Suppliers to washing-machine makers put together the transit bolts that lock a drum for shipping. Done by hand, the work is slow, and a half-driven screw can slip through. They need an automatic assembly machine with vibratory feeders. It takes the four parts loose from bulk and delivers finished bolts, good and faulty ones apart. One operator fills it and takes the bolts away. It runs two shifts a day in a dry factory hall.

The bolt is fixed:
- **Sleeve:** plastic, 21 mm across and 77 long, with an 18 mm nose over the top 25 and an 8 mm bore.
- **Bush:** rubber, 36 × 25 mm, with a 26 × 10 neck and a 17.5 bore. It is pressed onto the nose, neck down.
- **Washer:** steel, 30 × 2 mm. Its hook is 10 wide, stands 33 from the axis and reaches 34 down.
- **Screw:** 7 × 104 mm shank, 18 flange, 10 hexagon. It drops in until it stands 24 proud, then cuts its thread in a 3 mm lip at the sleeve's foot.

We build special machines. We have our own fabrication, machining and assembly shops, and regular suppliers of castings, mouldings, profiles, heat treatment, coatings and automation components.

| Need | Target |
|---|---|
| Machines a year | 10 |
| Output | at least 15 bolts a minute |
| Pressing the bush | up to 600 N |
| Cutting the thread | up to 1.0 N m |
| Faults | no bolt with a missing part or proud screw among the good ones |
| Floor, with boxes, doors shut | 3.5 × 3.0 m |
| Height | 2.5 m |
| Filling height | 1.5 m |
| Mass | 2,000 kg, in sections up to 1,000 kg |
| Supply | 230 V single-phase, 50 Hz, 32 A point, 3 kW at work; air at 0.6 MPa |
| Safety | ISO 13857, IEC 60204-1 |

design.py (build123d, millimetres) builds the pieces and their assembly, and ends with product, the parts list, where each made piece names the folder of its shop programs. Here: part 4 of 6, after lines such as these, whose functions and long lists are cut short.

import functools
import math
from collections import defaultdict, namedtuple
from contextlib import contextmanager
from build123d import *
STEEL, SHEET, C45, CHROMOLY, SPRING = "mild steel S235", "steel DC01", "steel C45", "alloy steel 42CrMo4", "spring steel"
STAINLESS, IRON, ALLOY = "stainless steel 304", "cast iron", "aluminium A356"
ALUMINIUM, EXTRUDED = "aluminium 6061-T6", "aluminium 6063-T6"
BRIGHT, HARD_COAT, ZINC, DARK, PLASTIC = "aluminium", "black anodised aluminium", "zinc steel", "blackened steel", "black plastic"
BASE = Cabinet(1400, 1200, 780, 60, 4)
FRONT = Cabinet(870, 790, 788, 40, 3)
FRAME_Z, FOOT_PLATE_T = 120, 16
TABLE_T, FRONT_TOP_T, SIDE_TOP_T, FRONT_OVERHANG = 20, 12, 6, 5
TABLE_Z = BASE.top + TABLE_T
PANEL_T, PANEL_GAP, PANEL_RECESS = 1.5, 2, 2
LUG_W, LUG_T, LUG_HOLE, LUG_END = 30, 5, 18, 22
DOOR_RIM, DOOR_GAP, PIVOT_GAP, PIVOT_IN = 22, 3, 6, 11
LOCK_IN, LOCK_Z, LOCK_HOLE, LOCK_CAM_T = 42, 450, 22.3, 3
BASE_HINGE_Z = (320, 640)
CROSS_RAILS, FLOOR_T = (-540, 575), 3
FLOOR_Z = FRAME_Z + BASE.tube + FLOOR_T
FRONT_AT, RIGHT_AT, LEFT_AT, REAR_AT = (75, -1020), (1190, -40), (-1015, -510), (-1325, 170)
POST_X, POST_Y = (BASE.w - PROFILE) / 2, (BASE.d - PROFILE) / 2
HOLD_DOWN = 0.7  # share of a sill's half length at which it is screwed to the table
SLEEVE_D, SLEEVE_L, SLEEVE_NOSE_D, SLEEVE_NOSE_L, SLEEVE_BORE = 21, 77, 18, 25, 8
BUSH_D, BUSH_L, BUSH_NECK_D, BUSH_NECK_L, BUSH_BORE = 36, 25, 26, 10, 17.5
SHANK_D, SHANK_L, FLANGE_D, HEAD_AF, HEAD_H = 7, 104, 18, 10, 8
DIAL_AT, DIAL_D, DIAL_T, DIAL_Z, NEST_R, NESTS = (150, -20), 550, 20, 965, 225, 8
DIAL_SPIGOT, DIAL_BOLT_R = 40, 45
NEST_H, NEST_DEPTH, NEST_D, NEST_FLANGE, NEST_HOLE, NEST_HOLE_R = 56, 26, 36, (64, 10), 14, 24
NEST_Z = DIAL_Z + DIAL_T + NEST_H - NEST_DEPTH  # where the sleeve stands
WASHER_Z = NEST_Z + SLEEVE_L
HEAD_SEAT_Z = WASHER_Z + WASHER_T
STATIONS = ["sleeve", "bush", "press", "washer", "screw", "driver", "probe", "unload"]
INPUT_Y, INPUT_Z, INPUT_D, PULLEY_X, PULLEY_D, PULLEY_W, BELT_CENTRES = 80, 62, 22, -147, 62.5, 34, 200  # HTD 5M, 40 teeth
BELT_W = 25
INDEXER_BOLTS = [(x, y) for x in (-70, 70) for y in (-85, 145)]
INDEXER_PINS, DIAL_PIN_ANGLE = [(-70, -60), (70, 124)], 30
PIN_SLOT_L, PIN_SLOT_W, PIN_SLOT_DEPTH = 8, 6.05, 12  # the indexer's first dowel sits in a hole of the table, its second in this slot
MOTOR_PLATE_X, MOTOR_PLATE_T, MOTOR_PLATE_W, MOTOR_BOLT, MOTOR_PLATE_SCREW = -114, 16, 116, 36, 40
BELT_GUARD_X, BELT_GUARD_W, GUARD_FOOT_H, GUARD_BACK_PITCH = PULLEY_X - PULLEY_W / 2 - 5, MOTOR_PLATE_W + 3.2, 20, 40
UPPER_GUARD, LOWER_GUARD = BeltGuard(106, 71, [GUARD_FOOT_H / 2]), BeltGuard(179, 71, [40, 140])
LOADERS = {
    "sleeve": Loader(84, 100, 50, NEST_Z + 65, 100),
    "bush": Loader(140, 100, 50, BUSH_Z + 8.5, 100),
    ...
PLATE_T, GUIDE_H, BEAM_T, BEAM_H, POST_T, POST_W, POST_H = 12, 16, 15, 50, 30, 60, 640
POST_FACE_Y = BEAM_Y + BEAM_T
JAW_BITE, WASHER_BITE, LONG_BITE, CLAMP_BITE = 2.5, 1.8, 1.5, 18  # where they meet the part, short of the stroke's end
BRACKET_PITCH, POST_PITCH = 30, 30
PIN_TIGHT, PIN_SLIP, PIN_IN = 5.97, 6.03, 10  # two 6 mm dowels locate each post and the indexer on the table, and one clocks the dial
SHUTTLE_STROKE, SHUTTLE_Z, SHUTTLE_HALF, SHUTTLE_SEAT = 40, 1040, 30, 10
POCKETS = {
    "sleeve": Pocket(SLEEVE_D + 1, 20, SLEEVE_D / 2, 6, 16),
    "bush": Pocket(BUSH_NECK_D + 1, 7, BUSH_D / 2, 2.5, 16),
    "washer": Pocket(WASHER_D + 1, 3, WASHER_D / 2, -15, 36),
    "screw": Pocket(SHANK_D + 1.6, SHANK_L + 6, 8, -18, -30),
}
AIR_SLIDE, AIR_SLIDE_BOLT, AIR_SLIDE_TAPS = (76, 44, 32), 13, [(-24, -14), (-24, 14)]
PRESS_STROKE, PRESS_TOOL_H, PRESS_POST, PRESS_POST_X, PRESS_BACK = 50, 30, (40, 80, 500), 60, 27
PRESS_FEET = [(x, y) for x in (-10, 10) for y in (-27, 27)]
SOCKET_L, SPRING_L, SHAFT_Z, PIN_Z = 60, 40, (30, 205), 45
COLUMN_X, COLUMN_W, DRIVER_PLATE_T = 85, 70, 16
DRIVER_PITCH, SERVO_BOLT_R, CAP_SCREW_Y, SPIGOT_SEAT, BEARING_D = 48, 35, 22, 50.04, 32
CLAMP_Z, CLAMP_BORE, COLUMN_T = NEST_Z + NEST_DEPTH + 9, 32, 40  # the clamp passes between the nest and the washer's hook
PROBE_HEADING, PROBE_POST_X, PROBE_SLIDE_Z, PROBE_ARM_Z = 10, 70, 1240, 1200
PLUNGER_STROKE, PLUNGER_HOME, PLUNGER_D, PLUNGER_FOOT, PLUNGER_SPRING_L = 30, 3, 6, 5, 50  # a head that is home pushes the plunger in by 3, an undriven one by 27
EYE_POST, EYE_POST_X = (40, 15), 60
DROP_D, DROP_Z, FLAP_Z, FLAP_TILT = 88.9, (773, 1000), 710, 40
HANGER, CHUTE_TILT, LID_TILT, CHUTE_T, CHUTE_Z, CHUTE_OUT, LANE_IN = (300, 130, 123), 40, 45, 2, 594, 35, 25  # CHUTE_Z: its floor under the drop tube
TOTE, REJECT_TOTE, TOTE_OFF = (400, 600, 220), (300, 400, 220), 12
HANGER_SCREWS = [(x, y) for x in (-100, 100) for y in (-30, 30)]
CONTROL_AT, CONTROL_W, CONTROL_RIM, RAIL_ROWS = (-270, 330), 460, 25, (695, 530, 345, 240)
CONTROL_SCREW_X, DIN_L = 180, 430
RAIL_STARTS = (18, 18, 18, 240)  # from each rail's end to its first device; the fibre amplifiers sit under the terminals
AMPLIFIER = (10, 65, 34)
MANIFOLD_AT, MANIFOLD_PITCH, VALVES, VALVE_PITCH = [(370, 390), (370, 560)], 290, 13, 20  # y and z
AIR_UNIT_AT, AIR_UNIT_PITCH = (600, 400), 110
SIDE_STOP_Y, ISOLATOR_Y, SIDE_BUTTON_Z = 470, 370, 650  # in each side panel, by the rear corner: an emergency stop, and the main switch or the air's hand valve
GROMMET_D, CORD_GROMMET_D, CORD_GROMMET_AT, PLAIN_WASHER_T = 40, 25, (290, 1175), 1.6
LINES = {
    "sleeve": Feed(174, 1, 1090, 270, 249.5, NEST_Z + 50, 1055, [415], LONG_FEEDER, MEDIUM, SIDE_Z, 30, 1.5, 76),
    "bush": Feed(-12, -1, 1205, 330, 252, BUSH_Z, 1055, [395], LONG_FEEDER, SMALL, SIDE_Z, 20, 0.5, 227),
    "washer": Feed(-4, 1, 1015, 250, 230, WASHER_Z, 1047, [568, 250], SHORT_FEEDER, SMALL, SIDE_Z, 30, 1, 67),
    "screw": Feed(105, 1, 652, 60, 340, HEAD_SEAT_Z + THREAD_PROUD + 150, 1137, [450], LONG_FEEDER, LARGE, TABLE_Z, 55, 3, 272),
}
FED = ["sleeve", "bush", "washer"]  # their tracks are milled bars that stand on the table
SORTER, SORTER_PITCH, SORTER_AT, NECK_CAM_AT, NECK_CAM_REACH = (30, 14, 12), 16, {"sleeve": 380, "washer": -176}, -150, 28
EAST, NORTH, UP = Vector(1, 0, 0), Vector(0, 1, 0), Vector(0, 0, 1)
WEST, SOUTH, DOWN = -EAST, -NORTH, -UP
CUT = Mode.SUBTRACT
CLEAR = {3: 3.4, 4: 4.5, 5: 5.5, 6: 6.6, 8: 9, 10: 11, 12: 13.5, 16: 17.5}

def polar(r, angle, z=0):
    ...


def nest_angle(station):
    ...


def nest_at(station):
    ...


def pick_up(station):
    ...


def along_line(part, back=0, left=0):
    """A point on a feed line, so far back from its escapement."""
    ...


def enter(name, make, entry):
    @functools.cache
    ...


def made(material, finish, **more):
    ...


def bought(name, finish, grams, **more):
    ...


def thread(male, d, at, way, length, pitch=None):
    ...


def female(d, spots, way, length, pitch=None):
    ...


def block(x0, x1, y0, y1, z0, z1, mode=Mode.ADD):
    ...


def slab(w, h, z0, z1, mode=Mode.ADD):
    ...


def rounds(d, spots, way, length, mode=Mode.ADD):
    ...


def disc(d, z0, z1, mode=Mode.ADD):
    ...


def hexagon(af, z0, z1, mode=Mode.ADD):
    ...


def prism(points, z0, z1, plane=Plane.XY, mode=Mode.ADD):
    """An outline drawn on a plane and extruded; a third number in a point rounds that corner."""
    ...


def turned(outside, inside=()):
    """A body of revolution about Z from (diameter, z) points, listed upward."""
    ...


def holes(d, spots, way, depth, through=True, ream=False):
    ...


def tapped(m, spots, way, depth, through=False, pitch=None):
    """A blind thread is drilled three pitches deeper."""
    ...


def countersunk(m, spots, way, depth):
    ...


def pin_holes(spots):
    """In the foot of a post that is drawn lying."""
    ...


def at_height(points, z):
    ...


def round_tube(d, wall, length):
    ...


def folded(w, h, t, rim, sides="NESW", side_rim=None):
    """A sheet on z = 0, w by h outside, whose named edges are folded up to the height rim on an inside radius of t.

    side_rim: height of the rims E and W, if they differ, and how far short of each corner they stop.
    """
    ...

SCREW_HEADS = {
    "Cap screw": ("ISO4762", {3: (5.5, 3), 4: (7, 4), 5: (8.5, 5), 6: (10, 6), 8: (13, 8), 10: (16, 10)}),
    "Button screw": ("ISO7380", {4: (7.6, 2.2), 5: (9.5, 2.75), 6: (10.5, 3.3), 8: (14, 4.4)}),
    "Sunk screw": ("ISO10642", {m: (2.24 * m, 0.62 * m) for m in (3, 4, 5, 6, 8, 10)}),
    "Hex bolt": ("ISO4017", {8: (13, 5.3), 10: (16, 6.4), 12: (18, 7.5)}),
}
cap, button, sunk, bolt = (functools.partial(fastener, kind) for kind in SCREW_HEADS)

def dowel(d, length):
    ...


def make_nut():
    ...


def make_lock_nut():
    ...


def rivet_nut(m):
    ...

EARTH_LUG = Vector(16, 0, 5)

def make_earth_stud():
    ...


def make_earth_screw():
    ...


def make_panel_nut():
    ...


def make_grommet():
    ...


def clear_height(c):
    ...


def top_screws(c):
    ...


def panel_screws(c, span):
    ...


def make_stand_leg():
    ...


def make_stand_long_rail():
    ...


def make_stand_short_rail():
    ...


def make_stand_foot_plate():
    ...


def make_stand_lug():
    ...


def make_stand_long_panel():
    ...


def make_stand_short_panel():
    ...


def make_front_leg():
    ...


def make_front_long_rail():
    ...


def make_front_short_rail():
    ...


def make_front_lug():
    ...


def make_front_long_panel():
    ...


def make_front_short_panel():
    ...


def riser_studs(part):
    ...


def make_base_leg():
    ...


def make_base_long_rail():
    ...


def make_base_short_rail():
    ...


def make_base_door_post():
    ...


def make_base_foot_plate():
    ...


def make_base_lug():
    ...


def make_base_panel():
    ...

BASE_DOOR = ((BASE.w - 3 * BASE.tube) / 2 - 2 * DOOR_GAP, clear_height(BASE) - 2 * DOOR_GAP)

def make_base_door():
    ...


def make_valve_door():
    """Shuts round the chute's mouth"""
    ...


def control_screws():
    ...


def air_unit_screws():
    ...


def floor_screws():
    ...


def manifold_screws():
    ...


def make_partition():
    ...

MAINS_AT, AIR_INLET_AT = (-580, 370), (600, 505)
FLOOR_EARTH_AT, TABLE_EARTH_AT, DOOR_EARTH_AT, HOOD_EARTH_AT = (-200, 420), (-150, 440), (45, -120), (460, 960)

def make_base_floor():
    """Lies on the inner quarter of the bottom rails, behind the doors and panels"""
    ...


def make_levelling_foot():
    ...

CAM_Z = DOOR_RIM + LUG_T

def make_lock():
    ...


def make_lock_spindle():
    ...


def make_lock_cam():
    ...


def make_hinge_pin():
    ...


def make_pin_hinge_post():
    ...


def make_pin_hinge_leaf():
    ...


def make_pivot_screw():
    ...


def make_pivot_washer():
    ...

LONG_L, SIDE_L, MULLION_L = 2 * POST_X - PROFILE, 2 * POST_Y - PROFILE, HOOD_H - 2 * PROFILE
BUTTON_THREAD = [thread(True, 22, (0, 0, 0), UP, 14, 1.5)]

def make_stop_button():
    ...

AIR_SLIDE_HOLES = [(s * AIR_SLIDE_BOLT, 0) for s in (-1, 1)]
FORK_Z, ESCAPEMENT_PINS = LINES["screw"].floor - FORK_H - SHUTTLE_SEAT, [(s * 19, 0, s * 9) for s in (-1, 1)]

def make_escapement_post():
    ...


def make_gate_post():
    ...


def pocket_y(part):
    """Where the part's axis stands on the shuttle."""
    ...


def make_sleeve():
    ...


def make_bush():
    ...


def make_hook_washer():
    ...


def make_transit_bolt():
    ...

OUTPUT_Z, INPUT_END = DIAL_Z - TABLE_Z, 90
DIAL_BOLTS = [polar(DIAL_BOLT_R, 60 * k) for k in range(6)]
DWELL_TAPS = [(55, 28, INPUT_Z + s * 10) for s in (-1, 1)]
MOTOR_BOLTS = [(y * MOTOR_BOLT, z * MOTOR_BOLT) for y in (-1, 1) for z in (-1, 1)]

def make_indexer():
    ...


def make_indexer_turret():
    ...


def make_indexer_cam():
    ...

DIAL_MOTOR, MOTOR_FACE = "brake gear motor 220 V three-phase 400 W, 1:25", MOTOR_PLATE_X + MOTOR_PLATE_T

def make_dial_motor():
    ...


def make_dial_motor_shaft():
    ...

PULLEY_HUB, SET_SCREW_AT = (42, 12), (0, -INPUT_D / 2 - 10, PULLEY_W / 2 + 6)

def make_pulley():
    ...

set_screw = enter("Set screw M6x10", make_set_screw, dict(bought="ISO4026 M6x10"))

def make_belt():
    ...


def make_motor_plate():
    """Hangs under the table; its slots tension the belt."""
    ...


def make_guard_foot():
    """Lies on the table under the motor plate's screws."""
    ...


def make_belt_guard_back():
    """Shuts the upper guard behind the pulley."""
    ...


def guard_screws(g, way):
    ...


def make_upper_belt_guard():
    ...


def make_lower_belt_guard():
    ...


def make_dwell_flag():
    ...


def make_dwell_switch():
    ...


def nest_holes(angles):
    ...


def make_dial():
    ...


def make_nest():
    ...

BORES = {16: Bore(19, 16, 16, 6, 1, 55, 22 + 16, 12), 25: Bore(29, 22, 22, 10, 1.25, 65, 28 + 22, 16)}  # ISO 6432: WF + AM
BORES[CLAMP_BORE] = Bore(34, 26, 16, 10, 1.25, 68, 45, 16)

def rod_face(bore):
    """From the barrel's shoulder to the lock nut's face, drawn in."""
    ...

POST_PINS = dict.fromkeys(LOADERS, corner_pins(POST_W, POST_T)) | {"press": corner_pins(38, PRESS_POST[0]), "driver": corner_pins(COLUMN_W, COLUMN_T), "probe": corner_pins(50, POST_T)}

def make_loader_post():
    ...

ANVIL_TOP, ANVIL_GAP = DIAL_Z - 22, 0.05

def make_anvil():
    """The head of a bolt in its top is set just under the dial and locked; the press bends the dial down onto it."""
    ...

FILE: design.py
SOCKET_SPRING = dict(wire=1.4, outer=17, active_coils=7, free_length=50, fitted_length=SPRING_L, ends="closed")


def coil_spring(sizes):
    with BuildPart() as p:
        disc(sizes["outer"], 0, sizes["fitted_length"])
        disc(sizes["outer"] - 2 * sizes["wire"], 0, sizes["fitted_length"], CUT)
    return p.part


@made(SPRING, DARK)
def make_socket_spring():
    return coil_spring(SOCKET_SPRING)


def bearing_ring(outside, inside):
    with BuildPart() as p:
        disc(outside, 0, 9)
        disc(inside, 0, 9, CUT)
    return p.part


inner_ring = enter("Inner ring", lambda: bearing_ring(20.4, 15), dict(bought="BEARING 6002"))
outer_ring = enter("Outer ring", lambda: bearing_ring(BEARING_D, 20.5), dict(bought="BEARING 6002"))
CLAMP_FACE_X, PAD_T = COLUMN_X + COLUMN_T - rod_face(CLAMP_BORE), 8
CLAMP_STEM_L = CLAMP_FACE_X - CLAMP_BITE - SLEEVE_D / 2 - PAD_T


@made(C45, DARK)
def make_clamp_stem():
    with BuildPart() as p:
        turned([(15, 0), (16, 0.5), (16, CLAMP_STEM_L - 0.5), (15, CLAMP_STEM_L)])
        tapped(BORES[CLAMP_BORE].rod, [(0, 0, 0)], UP, BORES[CLAMP_BORE].screwed + 2, pitch=BORES[CLAMP_BORE].rod_pitch)
        tapped(6, [(0, 0, CLAMP_STEM_L)], DOWN, 10)
    return p.part


@bought("urethane push pad 16 x 8 on an M6 stud", "#c89830 plastic", 6, threads=[thread(True, 6, (0, 0, 0), DOWN, 8)])
def make_clamp_pad():
    """Keeps the sleeve from turning while the bolt cuts its thread. It holds 4 N m; the servo drive's torque limit is set to 1.2."""
    with BuildPart() as p:
        turned([(6, -8), (6, 0), (16, 0), (16, PAD_T - 1), (14, PAD_T)])
    return p.part


# ================================================================ height probe and outlet
PROBE_FACE_X = PROBE_POST_X - AIR_SLIDE[2]
PROBE_TIP_Z = HEAD_SEAT_Z + HEAD_H - PLUNGER_HOME + SHUTTLE_STROKE


@made(ALUMINIUM, BRIGHT)
def make_probe_post():
    z = PROBE_SLIDE_Z - TABLE_Z
    with BuildPart() as p:
        block(-25, 25, 0, z + 45, 0, POST_T)
        tapped(5, [(0, z + y, POST_T) for y, _ in AIR_SLIDE_HOLES], DOWN, 14)
        tapped(8, [(s * POST_PITCH / 2, 0, POST_T / 2) for s in (-1, 1)], NORTH, 20)
        pin_holes(POST_PINS["probe"])
    return p.part


@made(ALUMINIUM, BRIGHT)
def make_probe_arm():
    x, top = PROBE_FACE_X, PROBE_SLIDE_Z - PROBE_ARM_Z - AIR_SLIDE_TAPS[0][0]
    with BuildPart() as p:
        prism([(-12, 0), (x, 0), (x, top + 10), (x - 10, top + 10), (x - 10, PLATE_T, 7), (-12, PLATE_T)], -20, 20)
        tapped(12, [(0, PLATE_T, 0)], SOUTH, PLATE_T, through=True, pitch=1)
        holes(CLEAR[4], [(x - 10, top, y) for _, y in AIR_SLIDE_TAPS], EAST, 10)
    return p.part


# Heights on the sensor count from its plunger's tip.
HEIGHT_SENSOR = "plunger displacement sensor M12 x 1 with lock nut, stroke 30, 24 V, 0 to 10 V"
SENSOR_NOSE, SENSOR_SEAT, SENSOR_TOP = PLUNGER_FOOT + PLUNGER_SPRING_L, PROBE_ARM_Z + PLATE_T - PROBE_TIP_Z, 135
PLUNGER_COLLAR = (SENSOR_NOSE + 25, SENSOR_NOSE + 31)
PROBE_SPRING = dict(wire=0.7, outer=9, active_coils=14, free_length=60, fitted_length=PLUNGER_SPRING_L, ends="closed")


@bought(HEIGHT_SENSOR, ZINC, 50, threads=[thread(True, 12, (0, 0, SENSOR_SEAT), DOWN, SENSOR_SEAT - SENSOR_NOSE, 1)])
def make_height_sensor():
    with BuildPart() as p:
        turned([(12, SENSOR_NOSE), (12, SENSOR_TOP - 6), (6, SENSOR_TOP)])
        hexagon(17, SENSOR_SEAT, SENSOR_SEAT + 4)
        disc(PLUNGER_D + 0.06, SENSOR_NOSE, PLUNGER_COLLAR[0], CUT)
        disc(8.06, PLUNGER_COLLAR[0], PLUNGER_COLLAR[1] + PLUNGER_STROKE, CUT)
    return p.part


@bought(HEIGHT_SENSOR, "chrome", 18, threads=female(3, [(0, 0, PLUNGER_FOOT)], UP, 7))
def make_probe_plunger():
    with BuildPart() as p:
        disc(PLUNGER_D, PLUNGER_FOOT, PLUNGER_COLLAR[0])
        disc(8, *PLUNGER_COLLAR)
        tapped(3, [(0, 0, PLUNGER_FOOT)], UP, 7)
    return p.part


@bought("hardened flat contact tip 11 x 5 on an M3 stud", DARK, 4, threads=[thread(True, 3, (0, 0, PLUNGER_FOOT), UP, 5)])
def make_probe_tip():
    with BuildPart() as p:
        turned([(10, 0), (11, 0.5), (11, PLUNGER_FOOT), (3, PLUNGER_FOOT), (3, PLUNGER_FOOT + 5)])
    return p.part


@made(SPRING, DARK)
def make_probe_spring():
    return coil_spring(PROBE_SPRING)


@made(ALUMINIUM, BRIGHT)
def make_eye_post():
    """Its sensor looks across the nest that has been unloaded: the dial steps on only when that is empty."""
    (w, t), z = EYE_POST, CLAMP_Z - TABLE_Z
    with BuildPart() as p:
        block(-w / 2, w / 2, 0, z + 10, 0, t)
        tapped(4, [(0, z, 0)], UP, t, through=True)
        tapped(8, [(s * w / 4, 0, t / 2) for s in (-1, 1)], NORTH, 20)
    return p.part


HANGER_T, FLAP, FLAP_T, FLAP_BOLT, ACTUATOR_BOLT = 4, (120, 116, 40), 3, 12, 32


@made(STAINLESS, "stainless steel")
def make_drop_tube():
    with BuildPart() as p:
        round_tube(DROP_D, 2, DROP_Z[1] - DROP_Z[0])
    return p.part


@made(STAINLESS, "stainless steel")
def make_chute_hanger():
    w, d, h = HANGER
    with BuildPart() as p:
        folded(w - 4, d, HANGER_T, h, "N")
        holes(DROP_D + 0.4, [(0, 0, HANGER_T)], DOWN, HANGER_T)
        holes(CLEAR[6], at_height(HANGER_SCREWS, HANGER_T), DOWN, HANGER_T)
        holes(15, [(x - pick_up("unload").X, pick_up("unload").Y - y, HANGER_T) for x, y, _ in eye_post_screws()], DOWN, HANGER_T)
        holes(42, [(0, d / 2, BASE.top - FLAP_Z)], SOUTH, HANGER_T)
        holes(CLEAR[5], [(s * ACTUATOR_BOLT, d / 2, BASE.top - FLAP_Z) for s in (-1, 1)], SOUTH, HANGER_T)
    return p.part


# Along the chute, y counts from the drop tube's axis to the rear.
CHUTE_START, LID_START, CHUTE_TOP, CHUTE_FOOT = 1.4 - HANGER[1] / 2, HANGER[1] / 2 + 1, BASE.top - 1, 25
REAR_Y = round(BASE.d / 2 - pick_up("unload").Y)
CHUTE_END, APRON_Y, CHUTE_LEG = REAR_Y + CHUTE_OUT, REAR_Y - 4, (REAR_Y - 110, REAR_Y - 70)
CHUTE_L, LANES = round((CHUTE_END - CHUTE_START) / math.cos(math.radians(CHUTE_TILT))), [s * (HANGER[0] / 2 + LANE_IN) / 2 for s in (-1, 1)]
LINER_W, LINER_T, LINER_SCREWS = HANGER[0] / 2 - LANE_IN - 2, 2, [(-40, 25), (40, 25)]
BACK_TOP = BASE.top - HANGER[2] - 1


def chute_z(y, over=0):
    """Height of the chute's floor, or of a plane so far over it."""
    return CHUTE_Z - y * math.tan(math.radians(CHUTE_TILT)) + over / math.cos(math.radians(CHUTE_TILT))


def lid_z(y, over=0):
    return CHUTE_TOP - 6 - (y - LID_START) * math.tan(math.radians(LID_TILT)) + over / math.cos(math.radians(LID_TILT))


def chute_screws():
    return [(pick_up("unload").X + s * 100, pick_up("unload").Y - HANGER[1] / 2 - 15) for s in (-1, 1)]


def chute_plate(y0, y1, screws=()):
    with BuildPart() as p:
        block(-HANGER[0] / 2, HANGER[0] / 2, y0, y1, 0, CHUTE_T)
        if screws:
            holes(CLEAR[5], at_height(screws, CHUTE_T), DOWN, CHUTE_T)
    return p.part


@made(STAINLESS, "stainless steel")
def make_chute():
    return chute_plate(0, CHUTE_L, [(x + u, y) for x in LANES for u, y in LINER_SCREWS])


@made("acetal (POM)", "white plastic")
def make_chute_liner():
    """The rubber bush would cling to bare steel."""
    with BuildPart() as p:
        block(-LINER_W / 2, LINER_W / 2, 2, CHUTE_L, 0, LINER_T)
        holes(CLEAR[5], at_height(LINER_SCREWS, LINER_T), DOWN, LINER_T)
    return p.part


@made(STAINLESS, "stainless steel")
def make_chute_lid():
    return chute_plate(0, round((CHUTE_END - LID_START) / math.cos(math.radians(LID_TILT))) - CHUTE_T)


@made(STAINLESS, "stainless steel")
def make_chute_apron():
    """Shuts the door's window under the chute."""
    return chute_plate(chute_z(CHUTE_END, -CHUTE_T), chute_z(APRON_Y + CHUTE_T, -CHUTE_T))


@made(STAINLESS, "stainless steel")
def make_chute_back():
    h = BACK_TOP - FLOOR_Z
    with BuildPart() as p:
        folded(HANGER[0], h, CHUTE_T, CHUTE_FOOT, "S")
        holes(CLEAR[6], [(x - pick_up("unload").X, -h / 2, 15) for x, _ in chute_screws()], NORTH, CHUTE_T)
    return p.part


@made(STAINLESS, "stainless steel")
def make_chute_cheek():
    back, (leg0, leg1) = -HANGER[1] / 2 - CHUTE_T, CHUTE_LEG
    under, over = lambda y: (y, chute_z(y, -CHUTE_T)), lambda y: (y, lid_z(y, CHUTE_T))
    with BuildPart() as p:
        lower = [under(back), under(leg0), (leg0, FLOOR_Z), (leg1, FLOOR_Z), (leg1, under(CHUTE_END)[1]), under(CHUTE_END)]
        prism([*lower, over(CHUTE_END), over(LID_START), (LID_START, CHUTE_TOP), (back, CHUTE_TOP)], 0, CHUTE_T)
    return p.part


@made(STAINLESS, "stainless steel")
def make_chute_divider():
    top = BACK_TOP - 3
    knee = LID_START + (lid_z(LID_START, -2) - top) / math.tan(math.radians(LID_TILT))
    with BuildPart() as p:
        prism([(CHUTE_START, chute_z(CHUTE_START)), (CHUTE_END, chute_z(CHUTE_END)), (CHUTE_END, lid_z(CHUTE_END, -2)), (knee, top), (CHUTE_START, top)], 0, CHUTE_T)
    return p.part


@made(STAINLESS, "stainless steel")
def make_flap():
    with BuildPart() as p:
        folded(*FLAP[:2], FLAP_T, FLAP[2], "S")
        holes(CLEAR[4], [(s * FLAP_BOLT, -FLAP[1] / 2, FLAP[2] / 2) for s in (-1, 1)], NORTH, FLAP_T)
    return p.part


ROTARY = "rotary air actuator, 80 degrees between its own stops, 1 N m, with reed switches and flow controls"
ACTUATOR_TAPS, TURNTABLE_TAPS = [(s * ACTUATOR_BOLT, 0, 0) for s in (-1, 1)], [(s * FLAP_BOLT, 0, 10) for s in (-1, 1)]


@bought(ROTARY, BRIGHT, 420, threads=female(5, ACTUATOR_TAPS, DOWN, 12))
def make_flap_actuator():
    with BuildPart() as p:
        slab(90, 50, -34, 0)
        disc(20.06, -24, 0, CUT)
        tapped(5, ACTUATOR_TAPS, DOWN, 12)
    return p.part


@bought(ROTARY, ZINC, 110, threads=female(4, TURNTABLE_TAPS, DOWN, 10))
def make_flap_turntable():
    with BuildPart() as p:
        turned([(20, -24), (20, 0), (38, 0), (38, 10)])
        tapped(4, TURNTABLE_TAPS, DOWN, 10, through=True)
    return p.part


def tote(w, d, h):
    with BuildPart() as p:
        slab(w, d, 0, h)
        slab(w - 6, d - 6, 3, h, CUT)
    return p.part


@bought("stacking tote 600 x 400 x 220", "#2a50b0 plastic", 1800, material="PP")
def make_tote():
    return tote(*TOTE)


@bought("stacking tote 400 x 300 x 220", "#b02828 plastic", 1100, material="PP")
def make_reject_tote():
    return tote(*REJECT_TOTE)


# ================================================================ controls
CONTROL_H = BASE.top - FLOOR_Z


@made("galvanised steel DX51D", ZINC)
def make_control_plate():
    with BuildPart() as p:
        folded(CONTROL_W, CONTROL_H, 2, CONTROL_RIM, "NS")
        holes(CLEAR[5], [(s * (DIN_L / 2 - 8), z - FLOOR_Z - CONTROL_H / 2, 2) for s in (-1, 1) for z in RAIL_ROWS], DOWN, 2)
        for way in (NORTH, SOUTH):
            holes(CLEAR[6], [Vector(s * CONTROL_SCREW_X, 0, 15) - way * CONTROL_H / 2 for s in (-1, 1)], way, 2)
    return p.part


@bought("top-hat rail 35 x 7.5, EN 60715, 430 long", ZINC, 140)
def make_top_hat_rail():
    half = [(13.5, 0), (13.5, 6.5), (17.5, 6.5), (17.5, 7.5), (12.5, 7.5), (12.5, 1)]
    with BuildPart() as p:
        prism([*half, *[(-y, z) for y, z in half[::-1]]], -DIN_L / 2, DIN_L / 2, Plane.YZ)
        rounds(CLEAR[5], [(s * (DIN_L / 2 - 8), 0, 0) for s in (-1, 1)], UP, 1, CUT)
    return p.part


def rail_device(w, h, d):
    """A case with terminal steps above and below, which clips over the rail's lips."""
    with BuildPart() as p:
        slab(w, h, 3, 0.7 * d)
        slab(w, 0.6 * h, 0.7 * d, d)
        slab(w, 34, 3, 6.5, CUT)
        slab(w, 35, 6.5, 7.5, CUT)
    return p.part


@bought("two-pole breaker 230 V 25 A with residual current trip", "white plastic", 230, material="PA6 V0")
def make_breaker():
    return rail_device(36, 85, 75)


@bought("contactor 230 V 25 A with mirror contact, coil 24 V", "#50545a plastic", 350, material="PA6 V0")
def make_contactor():
    return rail_device(45, 77, 90)


@bought("two-channel safety relay 24 V with manual reset and contactor feedback", "#e8c020 plastic", 200, material="PA6 V0")
def make_safety_relay():
    return rail_device(23, 100, 115)


@bought("power supply 230 V to 24 V 10 A, fused", "#8890a0 plastic", 900, material="PA6 V0")
def make_power_supply():
    return rail_device(63, 125, 115)


@bought("electronic fuse 24 V, four channels of 2 A", "#3c7850 plastic", 70, material="PA6 V0")
def make_fuse_block():
    return rail_device(18, 90, 75)


ISOLATOR_L = 60


def isolator():
    with BuildPart() as p:
        slab(64, 64, -6, 0)
        fillet(p.edges().filter_by(Axis.Z), 5)
        turned([(46, -16), (50, -6), (22, -6), (22, 14), (21, 14), (21, ISOLATOR_L)])
        slab(12, 52, -34, -16)
        rounds(8, [(-6, 16, -25)], EAST, 12, CUT)
    return p.part


@bought("main switch 230 V 32 A, two-pole, padlockable, for a 22 hole", "#c8281e plastic", 180, material="PA6 V0", threads=BUTTON_THREAD)
def make_main_switch():
    return isolator()


@bought("3/2 hand valve that shuts off and vents the air, padlockable, for a 22 hole", "#c8281e plastic", 160, threads=BUTTON_THREAD)
def make_hand_valve():
    return isolator()


@bought("PLC 24 V, 72 inputs and 48 outputs, with pulse and analogue channels", "#30343a plastic", 1300, material="PA6 V0")
def make_plc():
    return rail_device(210, 90, 90)


@bought("vibratory feeder controller 230 V 5 A, fused, with run input", "#202226 plastic", 450, material="PA6 V0")
def make_feeder_controller():
    return rail_device(46, 110, 100)


@bought("frequency inverter 230 V 400 W with brake output and safe torque off", "#70747a plastic", 900, material="PA6 V0")
def make_inverter():
    return rail_device(68, 128, 120)


@bought("servo drive 230 V 400 W, 9 A peak, with safe torque off", "#d8d8d8 plastic", 1100, material="PA6 V0")
def make_servo_drive():
    return rail_device(50, 160, 135)


@bought("terminal strip, 34 sensor terminals for two signals each and 6 double earth terminals", "#a0a4a0 plastic", 500, material="PA6 V0")
def make_terminals():
    return rail_device(200, 50, 48)


@bought("fibre amplifier 24 V 40 mA for one twin fibre, with switching output and cord", "#202226 plastic", 60, material="PC")
def make_fibre_amplifier():
    return rail_device(*AMPLIFIER)


@bought("manifold of thirteen 5/2 solenoid valves with silencers, 24 V 1 W each", BRIGHT, 2800)
def make_valve_manifold():
    with BuildPart() as p:
        slab(MANIFOLD_PITCH + 20, 60, 0, 10)
        slab(MANIFOLD_PITCH - 24, 60, 10, 26)
        with GridLocations(VALVE_PITCH, 0, VALVES, 1):
            slab(18, 100, 26, 56)
        rounds(CLEAR[6], [(s * MANIFOLD_PITCH / 2, 0, 0) for s in (-1, 1)], UP, 10, CUT)
    return p.part


@bought("air filter regulator G1/4 with gauge, pressure switch and 24 V soft-start dump valve, on a foot", BRIGHT, 1100)
def make_air_unit():
    with BuildPart() as p:
        slab(130, 50, 0, 10)
        block(-40, 40, 21, 25, 10, 150)
        block(-45, 45, -21, 21, 110, 150)
        rounds(38, [(22, 0, 30)], UP, 165)
        rounds(40, [(22, -21, 130)], SOUTH, 18)
        block(-40, -8, -14, 14, 150, 195)
        rounds(CLEAR[6], [(s * AIR_UNIT_PITCH / 2, 0, 0) for s in (-1, 1)], UP, 10, CUT)
    return p.part


def bulkhead(bore):
    with BuildPart() as p:
        disc(22, -14, 22)
        hexagon(27, 0, 6)
        disc(bore, -14, 22, CUT)
    return p.part


@bought("cable gland M22 for a 3 x 4 mains cord", PLASTIC, 20, threads=[thread(True, 22, (0, 0, 0), DOWN, 14, 1.5)])
def make_mains_gland():
    return bulkhead(10)


@bought("bulkhead air inlet G1/4", "brass", 60, threads=[thread(False, 13.157, (0, 0, -14), UP, 12, 1.337), thread(True, 22, (0, 0, 0), DOWN, 14, 1.5)])
def make_air_inlet():
    with BuildPart() as p:
        add(bulkhead(10))
        disc(13.157, -14, -2, CUT)  # G1/4, ISO 228
    return p.part


# ================================================================ table plate
def site_at(point, angle, z=0):
    return Location((point.X, point.Y, z), (0, 0, angle))


def loader_site(station):
    return site_at(nest_at(station), LOADERS[station].heading)


def radial_site(station):
    return site_at(nest_at(station), PROBE_HEADING if station == "probe" else nest_angle(station))


def escapement_site(part):
    """Under the middle of the air slide, which moves along x."""
    line = LINES[part]
    angle = line.heading + 90 * line.side
    return site_at(along_line(part) - polar(POCKETS[part].x, angle) - polar(pocket_y(part), angle + 90), angle)


def seen(site, *point):
    return (site * Pos(*point)).position


def post_place(station):
    if station in LOADERS:
        return loader_site(station) * on((LOADERS[station].post, POST_FACE_Y + LOADERS[station].spacer + POST_T, TABLE_Z), SOUTH, EAST)
    back = {"press": PRESS_POST_X + PRESS_POST[0], "driver": COLUMN_X + COLUMN_T, "probe": PROBE_POST_X + POST_T}[station]
    return radial_site(station) * on((back, 0, TABLE_Z), WEST, SOUTH)


def escapement_post_place(part):
    return escapement_site(part) * on((0, 0, TABLE_Z), SOUTH, EAST)


def table_pins():
    return [seen(post_place(s), *spot) for s in STATIONS for spot in POST_PINS[s]] + [seen(escapement_post_place(s), *spot) for s in LINES for spot in ESCAPEMENT_PINS]


def pin_slot_plane():
    """On the table's top at the indexer's second dowel, with x along the line from the first."""
    first, second = (Vector(*DIAL_AT, TABLE_T) + Vector(*spot) for spot in INDEXER_PINS)
    return Plane(second, x_dir=second - first, z_dir=UP)


def table_datums():
    """The indexer's seat, its pin hole and a flank of its slot."""
    seat = Vector(*DIAL_AT, TABLE_T)
    return [seat, seat + Vector(*INDEXER_PINS[0], -PIN_IN / 2), pin_slot_plane().from_local_coords((0, PIN_SLOT_W / 2, -PIN_IN / 2))]


def eye_post_screws():
    return [seen(radial_site("unload"), EYE_POST_X + EYE_POST[1] / 2, s * EYE_POST[0] / 4) for s in (-1, 1)]


def post_screws(station):
    """Where a station's posts are screwed on from under the table."""
    if station in LOADERS:
        return [level_with(seen(post_place(station), s * POST_PITCH / 2, 0, POST_T / 2), 0) for s in (-1, 1)]
    spots = {
        "press": [(PRESS_POST_X + PRESS_POST[0] / 2 + x, y) for x, y in PRESS_FEET] + [(0, 0)],
        "driver": [(COLUMN_X + COLUMN_T / 2, s * DRIVER_PITCH / 2) for s in (-1, 1)],
        "probe": [(PROBE_POST_X + POST_T / 2, s * POST_PITCH / 2) for s in (-1, 1)],
    }
    return [seen(radial_site(station), *spot) for spot in spots[station]]


def escapement_screws(part):
    return [seen(escapement_site(part), *spot) for spot in AIR_SLIDE_HOLES]


def sill_screws():
    return [(s * HOLD_DOWN * LONG_L / 2, y) for s in (-1, 1) for y in (-POST_Y, POST_Y)] + [(x, s * HOLD_DOWN * SIDE_L / 2) for s in (-1, 1) for x in (-POST_X, POST_X)]


def motor_plate_screws():
    return [Vector(*DIAL_AT) + Vector(MOTOR_PLATE_X + MOTOR_PLATE_T / 2, INPUT_Y + s * MOTOR_PLATE_SCREW) for s in (-1, 1)]


GROMMETS = {s: seen(loader_site(s), l.post + 76, POST_FACE_Y + l.spacer + 25) for s, l in LOADERS.items()}
GROMMETS |= {"press": seen(radial_site("press"), 145, 0), "driver": seen(radial_site("driver"), 100, 75), "hood": Vector(-610, -480)}
GROMMETS |= {"left": Vector(-610, -200), "rear": Vector(-610, 150), "right": Vector(510, 430), "front": Vector(460, -500)}


@made(STEEL, "#b9b6b8 paint")
def make_table():
    """Ground plate; the seats of posts and indexer are masked from the paint."""
    t, dial = TABLE_T, Vector(*DIAL_AT, TABLE_T)
    top = lambda spots: [Vector(*tuple(spot)[:2], t) for spot in spots]
    with BuildPart() as p:
        with BuildSketch():
            RectangleRounded(BASE.w, BASE.d, 5)
            with Locations((dial.X + PULLEY_X, dial.Y + INPUT_Y)):
                RectangleRounded(BELT_W + 10, 86, 8, mode=CUT)
        extrude(amount=t)
        countersunk(10, top(top_screws(BASE)), DOWN, t)
        holes(CLEAR[8], top([v for s in STATIONS for v in post_screws(s)] + [v for s in LINES for v in escapement_screws(s)] + motor_plate_screws() + eye_post_screws()), DOWN, t)
        holes(GROMMET_D, top(GROMMETS.values()), DOWN, t)
        holes(DROP_D + 3, top([pick_up("unload")]), DOWN, t)
        tapped(10, [dial + Vector(*v) for v in INDEXER_BOLTS] + top(v for s in FED for v in riser_studs(s)), DOWN, t, through=True)
        tapped(8, top(sill_screws()), DOWN, t, through=True)
        holes(PIN_TIGHT, top(table_pins()), DOWN, t, ream=True)
        holes(PIN_SLIP, [dial + Vector(*INDEXER_PINS[0])], DOWN, t, ream=True)
        with BuildSketch(pin_slot_plane()):
            SlotOverall(PIN_SLOT_L, PIN_SLOT_W)
        extrude(amount=-PIN_SLOT_DEPTH, mode=CUT)
        tapped(6, top([TABLE_EARTH_AT, *control_screws()] + [pick_up("unload") + Vector(*v) for v in HANGER_SCREWS]), DOWN, t, through=True)
    return p.part


# ================================================================ putting it together
PLACES, BODIES, STEPS = defaultdict(list), defaultdict(list, frame=[]), [[]]
JOINS, JOINTS, STOPS, COUPLES, DRIVES, TOOLS, SPRINGS, CABLES, ANCHORS = ([] for _ in range(9))
End, ENDS = namedtuple("End", "kind body at way"), defaultdict(list)
AIR = 0.6  # MPa
UNDER_RAILS = 110  # what is fitted under the table comes in below the top rails


def on(origin=(0, 0, 0), z=UP, x=None):
    return Plane(Vector(origin), x_dir=x or (NORTH if abs(z.X) > 0.9 else EAST - z * z.X), z_dir=z).location


def listed(v):
    return [round(c, 4) for c in v]


def join(how, first, *others):
    JOINS.extend([first, other, how] for other in others)


def thrust(bore, rod, pistons=1):
    """Pulling and pushing."""
    return [round(pistons * AIR * math.pi * (bore**2 - d**2) / 4) for d in (rod, 0)]


class Site:
    """A frame of reference in which pieces are put in place, in the order of assembly."""

    def __init__(self, place=Location()):
        self.place = place

    def point(self, *at):
        return listed((self.place * Pos(Vector(*at))).position)

    def way(self, v):
        return listed(Vector(self.point(v * 1000)).sub(self.place.position) / 1000)

    def copy(self, make, place=Location(), body="frame"):
        PLACES[make.piece].append(self.place * (place if isinstance(place, Location) else Pos(Vector(place))))
        BODIES[body].append(f"{make.piece}-{len(PLACES[make.piece])}")
        return BODIES[body][-1]

    def step(self, names, way=UP, travel=80, **more):
        """travel: along way, or a list of straight moves from its place outward."""
        if isinstance(travel, list):
            more["path"] = [listed(Vector(self.point(move)) - self.place.position) for move in travel]
        STEPS[-1].append({"put": names, **(more or {"from": self.way(way), "travel": travel})})
        return names

    def put(self, make, place=Location(), way=UP, travel=80, body="frame", **more):
        return self.step([self.copy(make, place, body)], way, travel, **more)[0]

    def several(self, make, places, way=UP, travel=80, body="frame"):
        return self.step([self.copy(make, place, body) for place in places], way, travel)

    def screws(self, make, spots, out, body="frame", travel=None):
        travel = travel or round(5 - make().bounding_box().min.Z)
        return self.several(make, [on(spot, out) for spot in spots], out, travel, body)

    def unit(self, fixed, moving, place, way, travel, body, moves):
        return self.step([self.copy(fixed, place, body), self.copy(moving, place, moves)], way, travel)

    @contextmanager
    def group(self, way=UP, travel=80, **more):
        """What is put together aside, and then brought in as one."""
        STEPS.append([])
        yield
        steps = STEPS.pop()
        name = f"{steps[0].get('group') or steps[0]['put'][0]} set"
        STEPS[-1].append({"group": name, "steps": steps})
        self.step(["@" + name], way, travel, **more)

    def joint(self, name, kind, carrier, at, axis, span=None, **more):
        JOINTS.append({"name": name, "type": kind, "on": carrier, "moves": name, "at": self.point(at), "axis": self.way(axis), **({"range": span} if span else {}), **more})

    def air_axis(self, name, carrier, at, axis, stroke, pair, forces, speed, **more):
        upright_axis = self.way(axis)[2] < -0.9
        self.joint(name, "slide", carrier, at, axis, [0, stroke], **more)
        STOPS.extend({"joint": name, "at": end, "between": pair[::-1]} for end in (0, stroke))
        DRIVES.append({"joint": name, "by": pair, "rated": forces[0], "peak": forces[1], "speed": speed, "brake": upright_axis})

    def ends(self, name, kind, spots, way, body="frame"):
        """Where tubes or leads leave a bought part."""
        ENDS[name].extend(End(kind, body, Vector(self.point(at)), Vector(self.way(way))) for at in spots)

    def at(self, place):
        return Site(self.place * (place if isinstance(place, Location) else Pos(Vector(place))))


WORLD = Site()

def faces(site, c):
    """Front, right, rear and left: x along the face, y inward; and the face's width."""
    return [(site.at(Rot(0, 0, 90 * k) * Pos(0, -(c.d, c.w)[k % 2] / 2, 0)), (c.w, c.d)[k % 2]) for k in range(4)]


def corners(c):
    return [(sx * (c.w - c.tube) / 2, sy * (c.d - c.tube) / 2) for sx, sy in ((-1, -1), (1, -1), (1, 1), (-1, 1))]


def fit_rails(site, c, legs, rails, z):
    """Their holes face the door at the front and rear, and the top plate at the sides."""
    names = []
    for k, (face, span) in enumerate(faces(site, c)):
        along = WEST if (z < (FRAME_Z + c.top) / 2) == (k % 2 == 0) else EAST
        names.append(face.put(rails[k % 2], on(Vector(0, c.tube / 2, z) - along * (span / 2 - c.tube), along, SOUTH), SOUTH))
        join("weld", names[-1], legs[k], legs[(k + 1) % 4])
    return names


def fit_lug(face, c, make, edge, inward, depth, post):
    z = FRAME_Z + c.tube + PANEL_GAP
    join("weld", face.put(make, on((edge + inward * LUG_W / 2, depth + LUG_T / 2, z), UP, EAST * inward), SOUTH), post)


def weld_frame(site, c, make_leg, rails, make_plate, make_lug, doors, make_floor=None):
    legs = site.several(make_leg, at_height(corners(c), FRAME_Z))
    for plate, post in zip(site.several(make_plate, at_height(corners(c), FRAME_Z - FOOT_PLATE_T), DOWN), legs):
        join("weld", plate, post)
    low = fit_rails(site, c, legs, rails, FRAME_Z + c.tube / 2)
    if make_floor:
        join("weld", site.put(make_floor, (0, 0, FRAME_Z + c.tube), UP, c.top - FRAME_Z), *low)
    high = fit_rails(site, c, legs, rails, c.top - c.tube / 2)
    for k, (face, span) in enumerate(faces(site, c)):
        for s in () if k in doors else (-1, 1):
            fit_lug(face, c, make_lug, s * (span / 2 - c.tube), -s, PANEL_RECESS + PANEL_T, legs[(k + (s > 0)) % 4])
    return legs, low, high


def set_rivet_nuts(site, m, spots, out, hosts):
    for nut, host in zip(site.screws(rivet_nut(m), spots, out), hosts):
        join("crimp", nut, host)


def earth_stud(site, name, host, at, out, lug, body="frame"):
    """Welded on before the coat, and masked; lug: the way its wire leaves."""
    stud = site.at(on(at, out, lug))
    join("weld", stud.put(make_earth_stud, travel=20, body=body), host)
    stud.ends(name, "earth", [EARTH_LUG], EAST, body)


def fit_feet(site, c):
    ANCHORS.extend(site.several(make_levelling_foot, at_height(corners(c), 0), DOWN, 45))


def fit_panel(face, c, make, span):
    z = (FRAME_Z + c.top) / 2
    face.put(make, on((0, PANEL_RECESS + PANEL_T, z), SOUTH, EAST), SOUTH, 30)
    face.screws(button(5, 8), [(x, PANEL_RECESS, z + y) for x, y in panel_screws(c, span)], SOUTH)


def fit_door(face, make, x, z, lock_at, body, name, hinges=()):
    """A cabinet door with its lock; the cam is fitted from inside, behind the stop."""
    lock, spindle = face.at(on(lock_at, NORTH, EAST)), name or "frame"
    hung_open = {"turn": {"at": face.point(hinges[0]), "axis": face.way(DOWN), "angle": 90}} if hinges else {}
    with face.group(SOUTH, [SOUTH * 60], **hung_open):
        door = face.put(make, on((x, 0, z), NORTH, EAST), body=body)
        for spot in hinges:
            join("weld", face.put(make_pin_hinge_leaf, spot, SOUTH, 30, body), door)
        if body == "control door":
            earth_stud(face, "door earth", door, (DOOR_EARTH_AT[0], PANEL_T, DOOR_EARTH_AT[1]), NORTH, UP, body)
        lock.unit(make_lock, make_lock_spindle, Location(), DOWN, 40, body, spindle)
        lock.put(make_panel_nut, (0, 0, PANEL_T), UP, 35, body)
    lock.put(make_lock_cam, (0, 0, CAM_Z), UP, [UP * 20, WEST * 80, UP * 60] if body == "valve door" else 80, spindle)
    lock.screws(button(5, 8), [(0, 0, CAM_Z + LOCK_CAM_T)], UP, spindle, 80)
    if name:
        lock.joint(name, "hinge", body, (0, 0, 0), UP, [0, 90], holds_by="hand")


FACING_CELL = {"screw": 2, "washer": 1, "bush": 1, "sleeve": 3}  # which side of each feeder's cabinet
BONDS = {"screw": (0, FRONT_AT[0]), "washer": (3, -LEFT_AT[1]), "bush": (3, -REAR_AT[1]), "sleeve": (1, RIGHT_AT[1])}  # where its earth wire ends on the cell


def build_stand(name, at, c, top, door=None):
    site, front = WORLD.at((*at, 0)), c is FRONT
    make_leg, make_lug = (make_front_leg, make_front_lug) if front else (make_stand_leg, make_stand_lug)
    rails = (make_front_long_rail, make_front_short_rail) if front else (make_stand_long_rail, make_stand_short_rail)
    panels = (make_front_long_panel, make_front_short_panel) if front else (make_stand_long_panel, make_stand_short_panel)
    legs, low, high = weld_frame(site, c, make_leg, rails, make_stand_foot_plate, make_lug, doors=[0] if door else [])
    k = FACING_CELL[name]
    earth_stud(faces(site, c)[k][0], f"{name} cabinet earth", low[k], (0, c.tube / 2, FRAME_Z), DOWN, SOUTH)
    if door:
        face, body = faces(site, c)[0][0], f"{name} cabinet door"
        edge, z, h = c.w / 2 - c.tube, (FRAME_Z + c.top) / 2, clear_height(c) / 2
        pivot = Vector(PIVOT_GAP + PIVOT_IN - edge, PIVOT_IN, z)
        fit_lug(face, c, make_lug, edge, -1, DOOR_RIM, legs[1])
        for out, host in ((UP, low[0]), (DOWN, high[0])):
            set_rivet_nuts(face, 6, [pivot - out * h], out, [host])
    set_rivet_nuts(site, 6, at_height(top_screws(c), c.top), UP, [high[3]] * 2 + [high[1]] * 2)
    fit_feet(site, c)
    if door:
        face.put(make_pivot_washer, pivot - UP * h, UP, 20)
        fit_door(face, door, (PIVOT_GAP - DOOR_GAP) / 2, z, (edge - LOCK_IN, 0, LOCK_Z), body, f"{name} cabinet lock")
        for out in (UP, DOWN):
            face.screws(make_pivot_screw, [pivot - out * h], out, travel=[out * 25, NORTH * 100])
        face.joint(body, "hinge", "frame", pivot, DOWN, [0, 117], holds_by="hand", after={f"{name} cabinet lock": 90})
    for k, (face, span) in enumerate(faces(site, c)):
        if k or not door:
            fit_panel(face, c, panels[k % 2], span)
    t = FRONT_TOP_T if front else SIDE_TOP_T
    site.put(top, (0, 0, c.top))
    site.screws(sunk(6, 25 if front else 20), at_height(top_screws(c), c.top + t), UP)


KNUCKLES = {}  # the frame's hinge halves, by face and side


def hinge_site(face, s):
    """On the hinge line of a base door, with x toward its lock."""
    return face.at(on((s * (BASE.w / 2 - BASE.tube - DOOR_GAP / 2), 0, (FRAME_Z + BASE.top) / 2), UP * -s, EAST * -s))


def hinge_spots(s):
    return [(0, -6, -s * (z - (FRAME_Z + BASE.top) / 2)) for z in BASE_HINGE_Z]


def build_base():
    c = BASE
    legs, low, high = weld_frame(WORLD, c, make_base_leg, (make_base_long_rail, make_base_short_rail), make_base_foot_plate, make_base_lug, [0, 2], make_base_floor)
    for k in (0, 2):
        face = faces(WORLD, c)[k][0]
        post = face.put(make_base_door_post, (0, c.tube / 2, FRAME_Z + c.tube), SOUTH)
        join("weld", post, low[k], high[k])
        for s in (-1, 1):
            fit_lug(face, c, make_base_lug, s * c.tube / 2, s, DOOR_RIM, post)
        for s in (-1, 1):
            KNUCKLES[k, s] = hinge_site(face, s).several(make_pin_hinge_post, hinge_spots(s), SOUTH, 30)
            join("weld", legs[k + (s > 0)], *KNUCKLES[k, s])
    partition = WORLD.put(make_partition, on((0, 0, 0), EAST, NORTH), SOUTH, 30)
    join("weld", partition, post, "Base floor-1")
    for x in CROSS_RAILS:
        join("weld", WORLD.put(make_base_short_rail, on((x, c.tube - c.d / 2, c.top - c.tube / 2), NORTH, EAST)), high[0], high[2])
    for name, (k, x) in BONDS.items():
        earth_stud(faces(WORLD, c)[k][0], f"{name} cabinet earth", low[k], (x, c.tube / 2, FRAME_Z), DOWN, SOUTH)
    earth_stud(WORLD, "floor earth", "Base floor-1", (*FLOOR_EARTH_AT, FLOOR_Z), UP, NORTH)
    set_rivet_nuts(WORLD, 10, at_height(top_screws(c), c.top), UP, [high[3]] * 2 + [high[1]] * 2)
    set_rivet_nuts(WORLD, 6, at_height(floor_screws(), FLOOR_Z), UP, ["Base floor-1"] * 6)
    set_rivet_nuts(WORLD, 6, [(FLOOR_T, *spot) for spot in manifold_screws()], EAST, [partition] * 4)
    fit_feet(WORLD, c)


def close_base():
    """Controls and valves are reached from the rear. Each door is welded and coated with its hinge leaves, and hung on loose pins."""
    c = BASE
    for k, (face, span) in list(enumerate(faces(WORLD, c)))[2::-2]:
        for s, name in ((-1, "valve"), (1, "control")):
            site = hinge_site(face, s)
            body, lock = (f"{name} door", f"{name} lock") if k else ("frame", None)
            make = make_valve_door if body == "valve door" else make_base_door
            fit_door(site, make, (DOOR_GAP + BASE_DOOR[0]) / 2, 0, (1.5 * DOOR_GAP + BASE_DOOR[0] - LOCK_IN, 0, 0), body, lock, hinge_spots(s))
            for pin, knuckles in zip(site.screws(make_hinge_pin, hinge_spots(s), UP * -s, travel=50), KNUCKLES[k, s]):
                join("press", pin, knuckles)
            if k:
                site.joint(body, "hinge", "frame", (0, -6, 0), DOWN, [0, 191], holds_by="hand", after={lock: 90})
    for (face, span), s, name, make in zip(faces(WORLD, c)[1::2], (1, -1), ("hand valve", "main switch"), (make_hand_valve, make_main_switch)):
        z, spots = (FRAME_Z + c.top) / 2, [Vector(s * y, PANEL_RECESS, SIDE_BUTTON_Z) for y in (SIDE_STOP_Y, ISOLATOR_Y)]
        with face.group(SOUTH, 80):
            face.put(make_base_panel, on((0, PANEL_RECESS + PANEL_T * (s > 0), z), SOUTH * s, EAST * s))
            for control, spot in zip((make_stop_button, make), spots):
                face.put(control, on(spot, NORTH), SOUTH, 70)
            face.screws(make_panel_nut, [spot + NORTH * PANEL_T for spot in spots], NORTH, travel=70)
        face.screws(button(5, 8), [(x, PANEL_RECESS, z + y) for x, y in panel_screws(c, span)], SOUTH)
        face.ends("side stops", "safety", [spots[0] + NORTH * 45], NORTH)
        face.ends(name, "supply", [spots[1] + Vector(x, ISOLATOR_L, 0) for x in (-5, 5)], NORTH)


FIBRES = [*(f"{part} {kind}" for part in LINES for kind in ("sensor", "level")), *(f"{part} sorter" for part in SORTER_AT), "nest sensor"]  # one to an amplifier
RAIL_ROW_DEVICES = [
    [make_breaker, make_contactor, make_contactor, make_safety_relay, make_fuse_block, make_plc],
    [make_feeder_controller] * 8,
    [make_inverter, make_servo_drive, make_power_supply, make_terminals],
    [make_fibre_amplifier] * len(FIBRES),
]
TERMINALS = defaultdict(list)  # the middle of each device's lower terminal face


def build_controls():
    plate = WORLD.at(on((*CONTROL_AT, FLOOR_Z + CONTROL_H / 2), SOUTH, EAST))
    with WORLD.group(UP, 700):
        plate.put(make_control_plate)
        for z, start, devices in zip(RAIL_ROWS, RAIL_STARTS, RAIL_ROW_DEVICES):
            row = WORLD.at(on((*CONTROL_AT, z), NORTH, WEST))
            rail_name, x = row.put(make_top_hat_rail, travel=20), start - DIN_L / 2
            row.screws(button(5, 10), [(s * (DIN_L / 2 - 8), 0, 1) for s in (-1, 1)], UP)
            row.screws(make_nut, [(s * (DIN_L / 2 - 8), 0, -2) for s in (-1, 1)], DOWN, travel=15)
            for make in devices:
                size = make().bounding_box().size
                join("snap", row.put(make, (x + size.X / 2, 0, 0), UP, 20), rail_name)
                TERMINALS[make.piece].append(Vector(row.point(x + size.X / 2, -size.Y / 2, 0.45 * size.Z)))
                x += size.X + 3
    WORLD.screws(cap(6, 16), at_height(control_screws(), FLOOR_Z + 2), UP)
    WORLD.several(make_valve_manifold, [on((FLOOR_T, *at), EAST, NORTH) for at in MANIFOLD_AT], EAST, 60)
    WORLD.screws(cap(6, 25), [(FLOOR_T + 10, *spot) for spot in manifold_screws()], EAST)
    WORLD.put(make_air_unit, Pos(*AIR_UNIT_AT, FLOOR_Z) * Rot(0, 0, -90), UP, 60)
    WORLD.screws(cap(6, 25), at_height(air_unit_screws(), FLOOR_Z + 10), UP)
    for make, at in ((make_mains_gland, MAINS_AT), (make_air_inlet, AIR_INLET_AT)):
        WORLD.put(make, (*at, FLOOR_Z), UP, 30)
        WORLD.put(make_panel_nut, (*at, FLOOR_Z - FLOOR_T - 5), DOWN, 20)


def build_table():
    with WORLD.group(UP, 160):
        table = WORLD.put(make_table, (0, 0, BASE.top))
        for pin in WORLD.several(dowel(6, 20), [spot + DOWN * PIN_IN for spot in table_pins()], UP, 30):
            join("press", pin, table)
        for station in LOADERS:
            WORLD.put(make_loader_post, post_place(station))
            from_under_table(post_screws(station))
        for part in LINES:
            WORLD.put(make_gate_post if part == "screw" else make_escapement_post, escapement_post_place(part))
            from_under_table(escapement_screws(part))
        build_nest_eye()
        build_flap()
    earth = WORLD.at(on((*TABLE_EARTH_AT, BASE.top), DOWN))
    earth.put(make_earth_screw, travel=UNDER_RAILS)
    earth.ends("table earth", "earth", [EARTH_LUG], EAST)
    WORLD.screws(sunk(10, 40), at_height(top_screws(BASE), TABLE_Z), UP)
    WORLD.screws(cap(6, 16), at_height(control_screws(), BASE.top - 2), DOWN, travel=UNDER_RAILS)
    for name in WORLD.several(make_grommet, [at + UP * TABLE_Z for at in GROMMETS.values()], UP, 30):
        join("snap", name, "Table-1")


def from_under_table(spots):
    WORLD.screws(cap(8, 35), [spot + UP * BASE.top for spot in spots], DOWN, travel=UNDER_RAILS)


def fit_pulley(shaft, body):
    site = shaft.at(on(EAST * PULLEY_X, EAST, UP))
    pulley = site.put(make_pulley, way=DOWN, travel=60, body=body)
    site.screws(set_screw, [SET_SCREW_AT], SOUTH, body)
    return pulley


def build_dial():
    site, shaft, motor_z = WORLD.at((*DIAL_AT, TABLE_Z)), Vector(0, INPUT_Y, INPUT_Z), INPUT_Z - BELT_CENTRES
    motor_at = Vector(0, INPUT_Y, motor_z)
    with site.group(DOWN, 100):
        site.put(make_motor_plate, on(motor_at + EAST * MOTOR_PLATE_X, EAST, NORTH))
        motor = site.unit(make_dial_motor, make_dial_motor_shaft, motor_at, EAST, 80, "frame", "dial motor")
        site.screws(cap(8, 30), [motor_at + Vector(MOTOR_PLATE_X, y, z) for y, z in MOTOR_BOLTS], WEST)
        driver = fit_pulley(site.at(motor_at), "dial motor")
    site.put(make_guard_foot, on((MOTOR_PLATE_X + MOTOR_PLATE_T / 2, INPUT_Y, 0), UP, NORTH))
    WORLD.screws(cap(8, 55), [spot + UP * (TABLE_Z + GUARD_FOOT_H) for spot in motor_plate_screws()], UP)
    with site.group():
        indexer, turret, cam = site.step([site.copy(make_indexer), site.copy(make_indexer_turret, body="dial"), site.copy(make_indexer_cam, shaft, "indexer cam")])
        for pin in site.several(dowel(6, 20), at_height(INDEXER_PINS, -PIN_IN), DOWN, 30):
            join("press", pin, indexer)
    site.screws(cap(10, 35), at_height(INDEXER_BOLTS, 18), UP)
    site.put(make_belt_guard_back, on((MOTOR_PLATE_X, INPUT_Y, 0), WEST, SOUTH), WEST, 70)
    site.screws(button(5, 10), [(MOTOR_PLATE_X - PANEL_T, INPUT_Y + s * GUARD_BACK_PITCH / 2, GUARD_FOOT_H / 2) for s in (-1, 1)], WEST)
    driven = fit_pulley(site.at(shaft), "indexer cam")
    belt = site.put(make_belt, on((shaft + motor_at) / 2 + EAST * PULLEY_X, EAST, UP), in_place="threaded")
    for make, g, z, across in ((make_upper_belt_guard, UPPER_GUARD, UPPER_GUARD.h / 2, NORTH), (make_lower_belt_guard, LOWER_GUARD, -TABLE_T - LOWER_GUARD.h / 2, SOUTH)):
        tray = site.at(on((BELT_GUARD_X, INPUT_Y, z), EAST, across))
        lowered = [NORTH * UNDER_RAILS] * (z < 0)
        tray.put(make, travel=[DOWN * 80, *lowered])
        for way in (EAST, WEST):
            tray.screws(button(5, 10), guard_screws(g, way), -way, travel=[way * -20, *lowered])
    x, y, _ = DWELL_TAPS[0]
    site.put(make_dwell_switch, (x, y, INPUT_Z), EAST)
    site.screws(cap(3, 12), [Vector(spot) + EAST * 6 for spot in DWELL_TAPS], EAST)
    site.put(make_dwell_flag, on(shaft + EAST * INPUT_END, EAST, SOUTH), EAST, 30, "indexer cam")
    site.screws(cap(6, 12), [shaft + EAST * (INPUT_END + 2)], EAST, "indexer cam")
    radial = Site(radial_site("press"))
    with radial.group():
        radial.put(make_anvil, (0, 0, TABLE_Z))
        radial.put(make_lock_nut, (0, 0, ANVIL_TOP), UP, 20)
        radial.screws(bolt(10, 35), [(0, 0, DIAL_Z - ANVIL_GAP - SCREW_HEADS["Hex bolt"][1][10][1])], UP)
    from_under_table(post_screws("press")[-1:])
    top = OUTPUT_Z + DIAL_T
    join("press", site.put(dowel(6, 20), polar(DIAL_BOLT_R, DIAL_PIN_ANGLE, OUTPUT_Z - PIN_IN), UP, 30, "dial"), turret)
    dial = site.put(make_dial, (0, 0, OUTPUT_Z), body="dial")
    site.screws(cap(8, 30), [v + UP * top for v in DIAL_BOLTS], UP, "dial")
    for pin in site.several(dowel(6, 20), [v + UP * (top - 12) for v in nest_holes((90, 270))], UP, 30, "dial"):
        join("press", pin, dial)
    nests = site.several(make_nest, [site_at(polar(NEST_R, nest_angle(s)), nest_angle(s), top) for s in STATIONS], body="dial")
    site.screws(cap(5, 20), [v + UP * (top + NEST_FLANGE[1]) for v in nest_holes((0, 180))], UP, "dial")
    site.ends("dwell switch", "signal", [(x + 18, y - 9, INPUT_Z)], SOUTH)
    site.ends("dial motor", "motor", [motor_at + Vector(MOTOR_FACE + 165, 0, -80)], DOWN)
    site.joint("dial", "hinge", "frame", (0, 0, OUTPUT_Z), UP)
    site.joint("indexer cam", "hinge", "frame", shaft, EAST)
    site.joint("dial motor", "hinge", "frame", motor_at, EAST)
    # The cam turns the dial in 270 degrees of its own turn and locks it in the other 90, where the motor is braked; here the ratio is even
    COUPLES.append({"follows": "indexer cam", "drive": "dial", "ratio": NESTS, "between": [cam, turret], "unit": True})
    COUPLES.append({"follows": "dial motor", "drive": "indexer cam", "between": [driver, driven], "belt": belt})
    DRIVES.append({"joint": "dial", "by": motor, "rated": 50, "peak": 65, "speed": 56, "brake": True})
    load_nests(nests)


def load_nests(nests):
    """A bolt grows from nest to nest."""
    hook = LINES["washer"].heading - 90 - nest_angle("washer")
    for k, (station, nest) in enumerate(zip(STATIONS, nests)):
        site = Site(site_at(nest_at(station), nest_angle(station)))
        if k >= 1:
            sleeve = site.put(make_sleeve, (0, 0, NEST_Z), body="dial")
            join("rests", sleeve, nest)
        if k >= 2:
            bush = site.put(make_bush, (0, 0, WASHER_Z - BUSH_L), body="dial")
            join("press", bush, sleeve)
        if k >= 4:
            washer = site.put(make_hook_washer, Pos(0, 0, WASHER_Z) * Rot(0, 0, hook), body="dial")
            join("rests", washer, sleeve, bush)
        if k >= 5:
            join("rests", site.put(make_transit_bolt, (0, 0, HEAD_SEAT_Z), UP, 120, "dial"), washer)
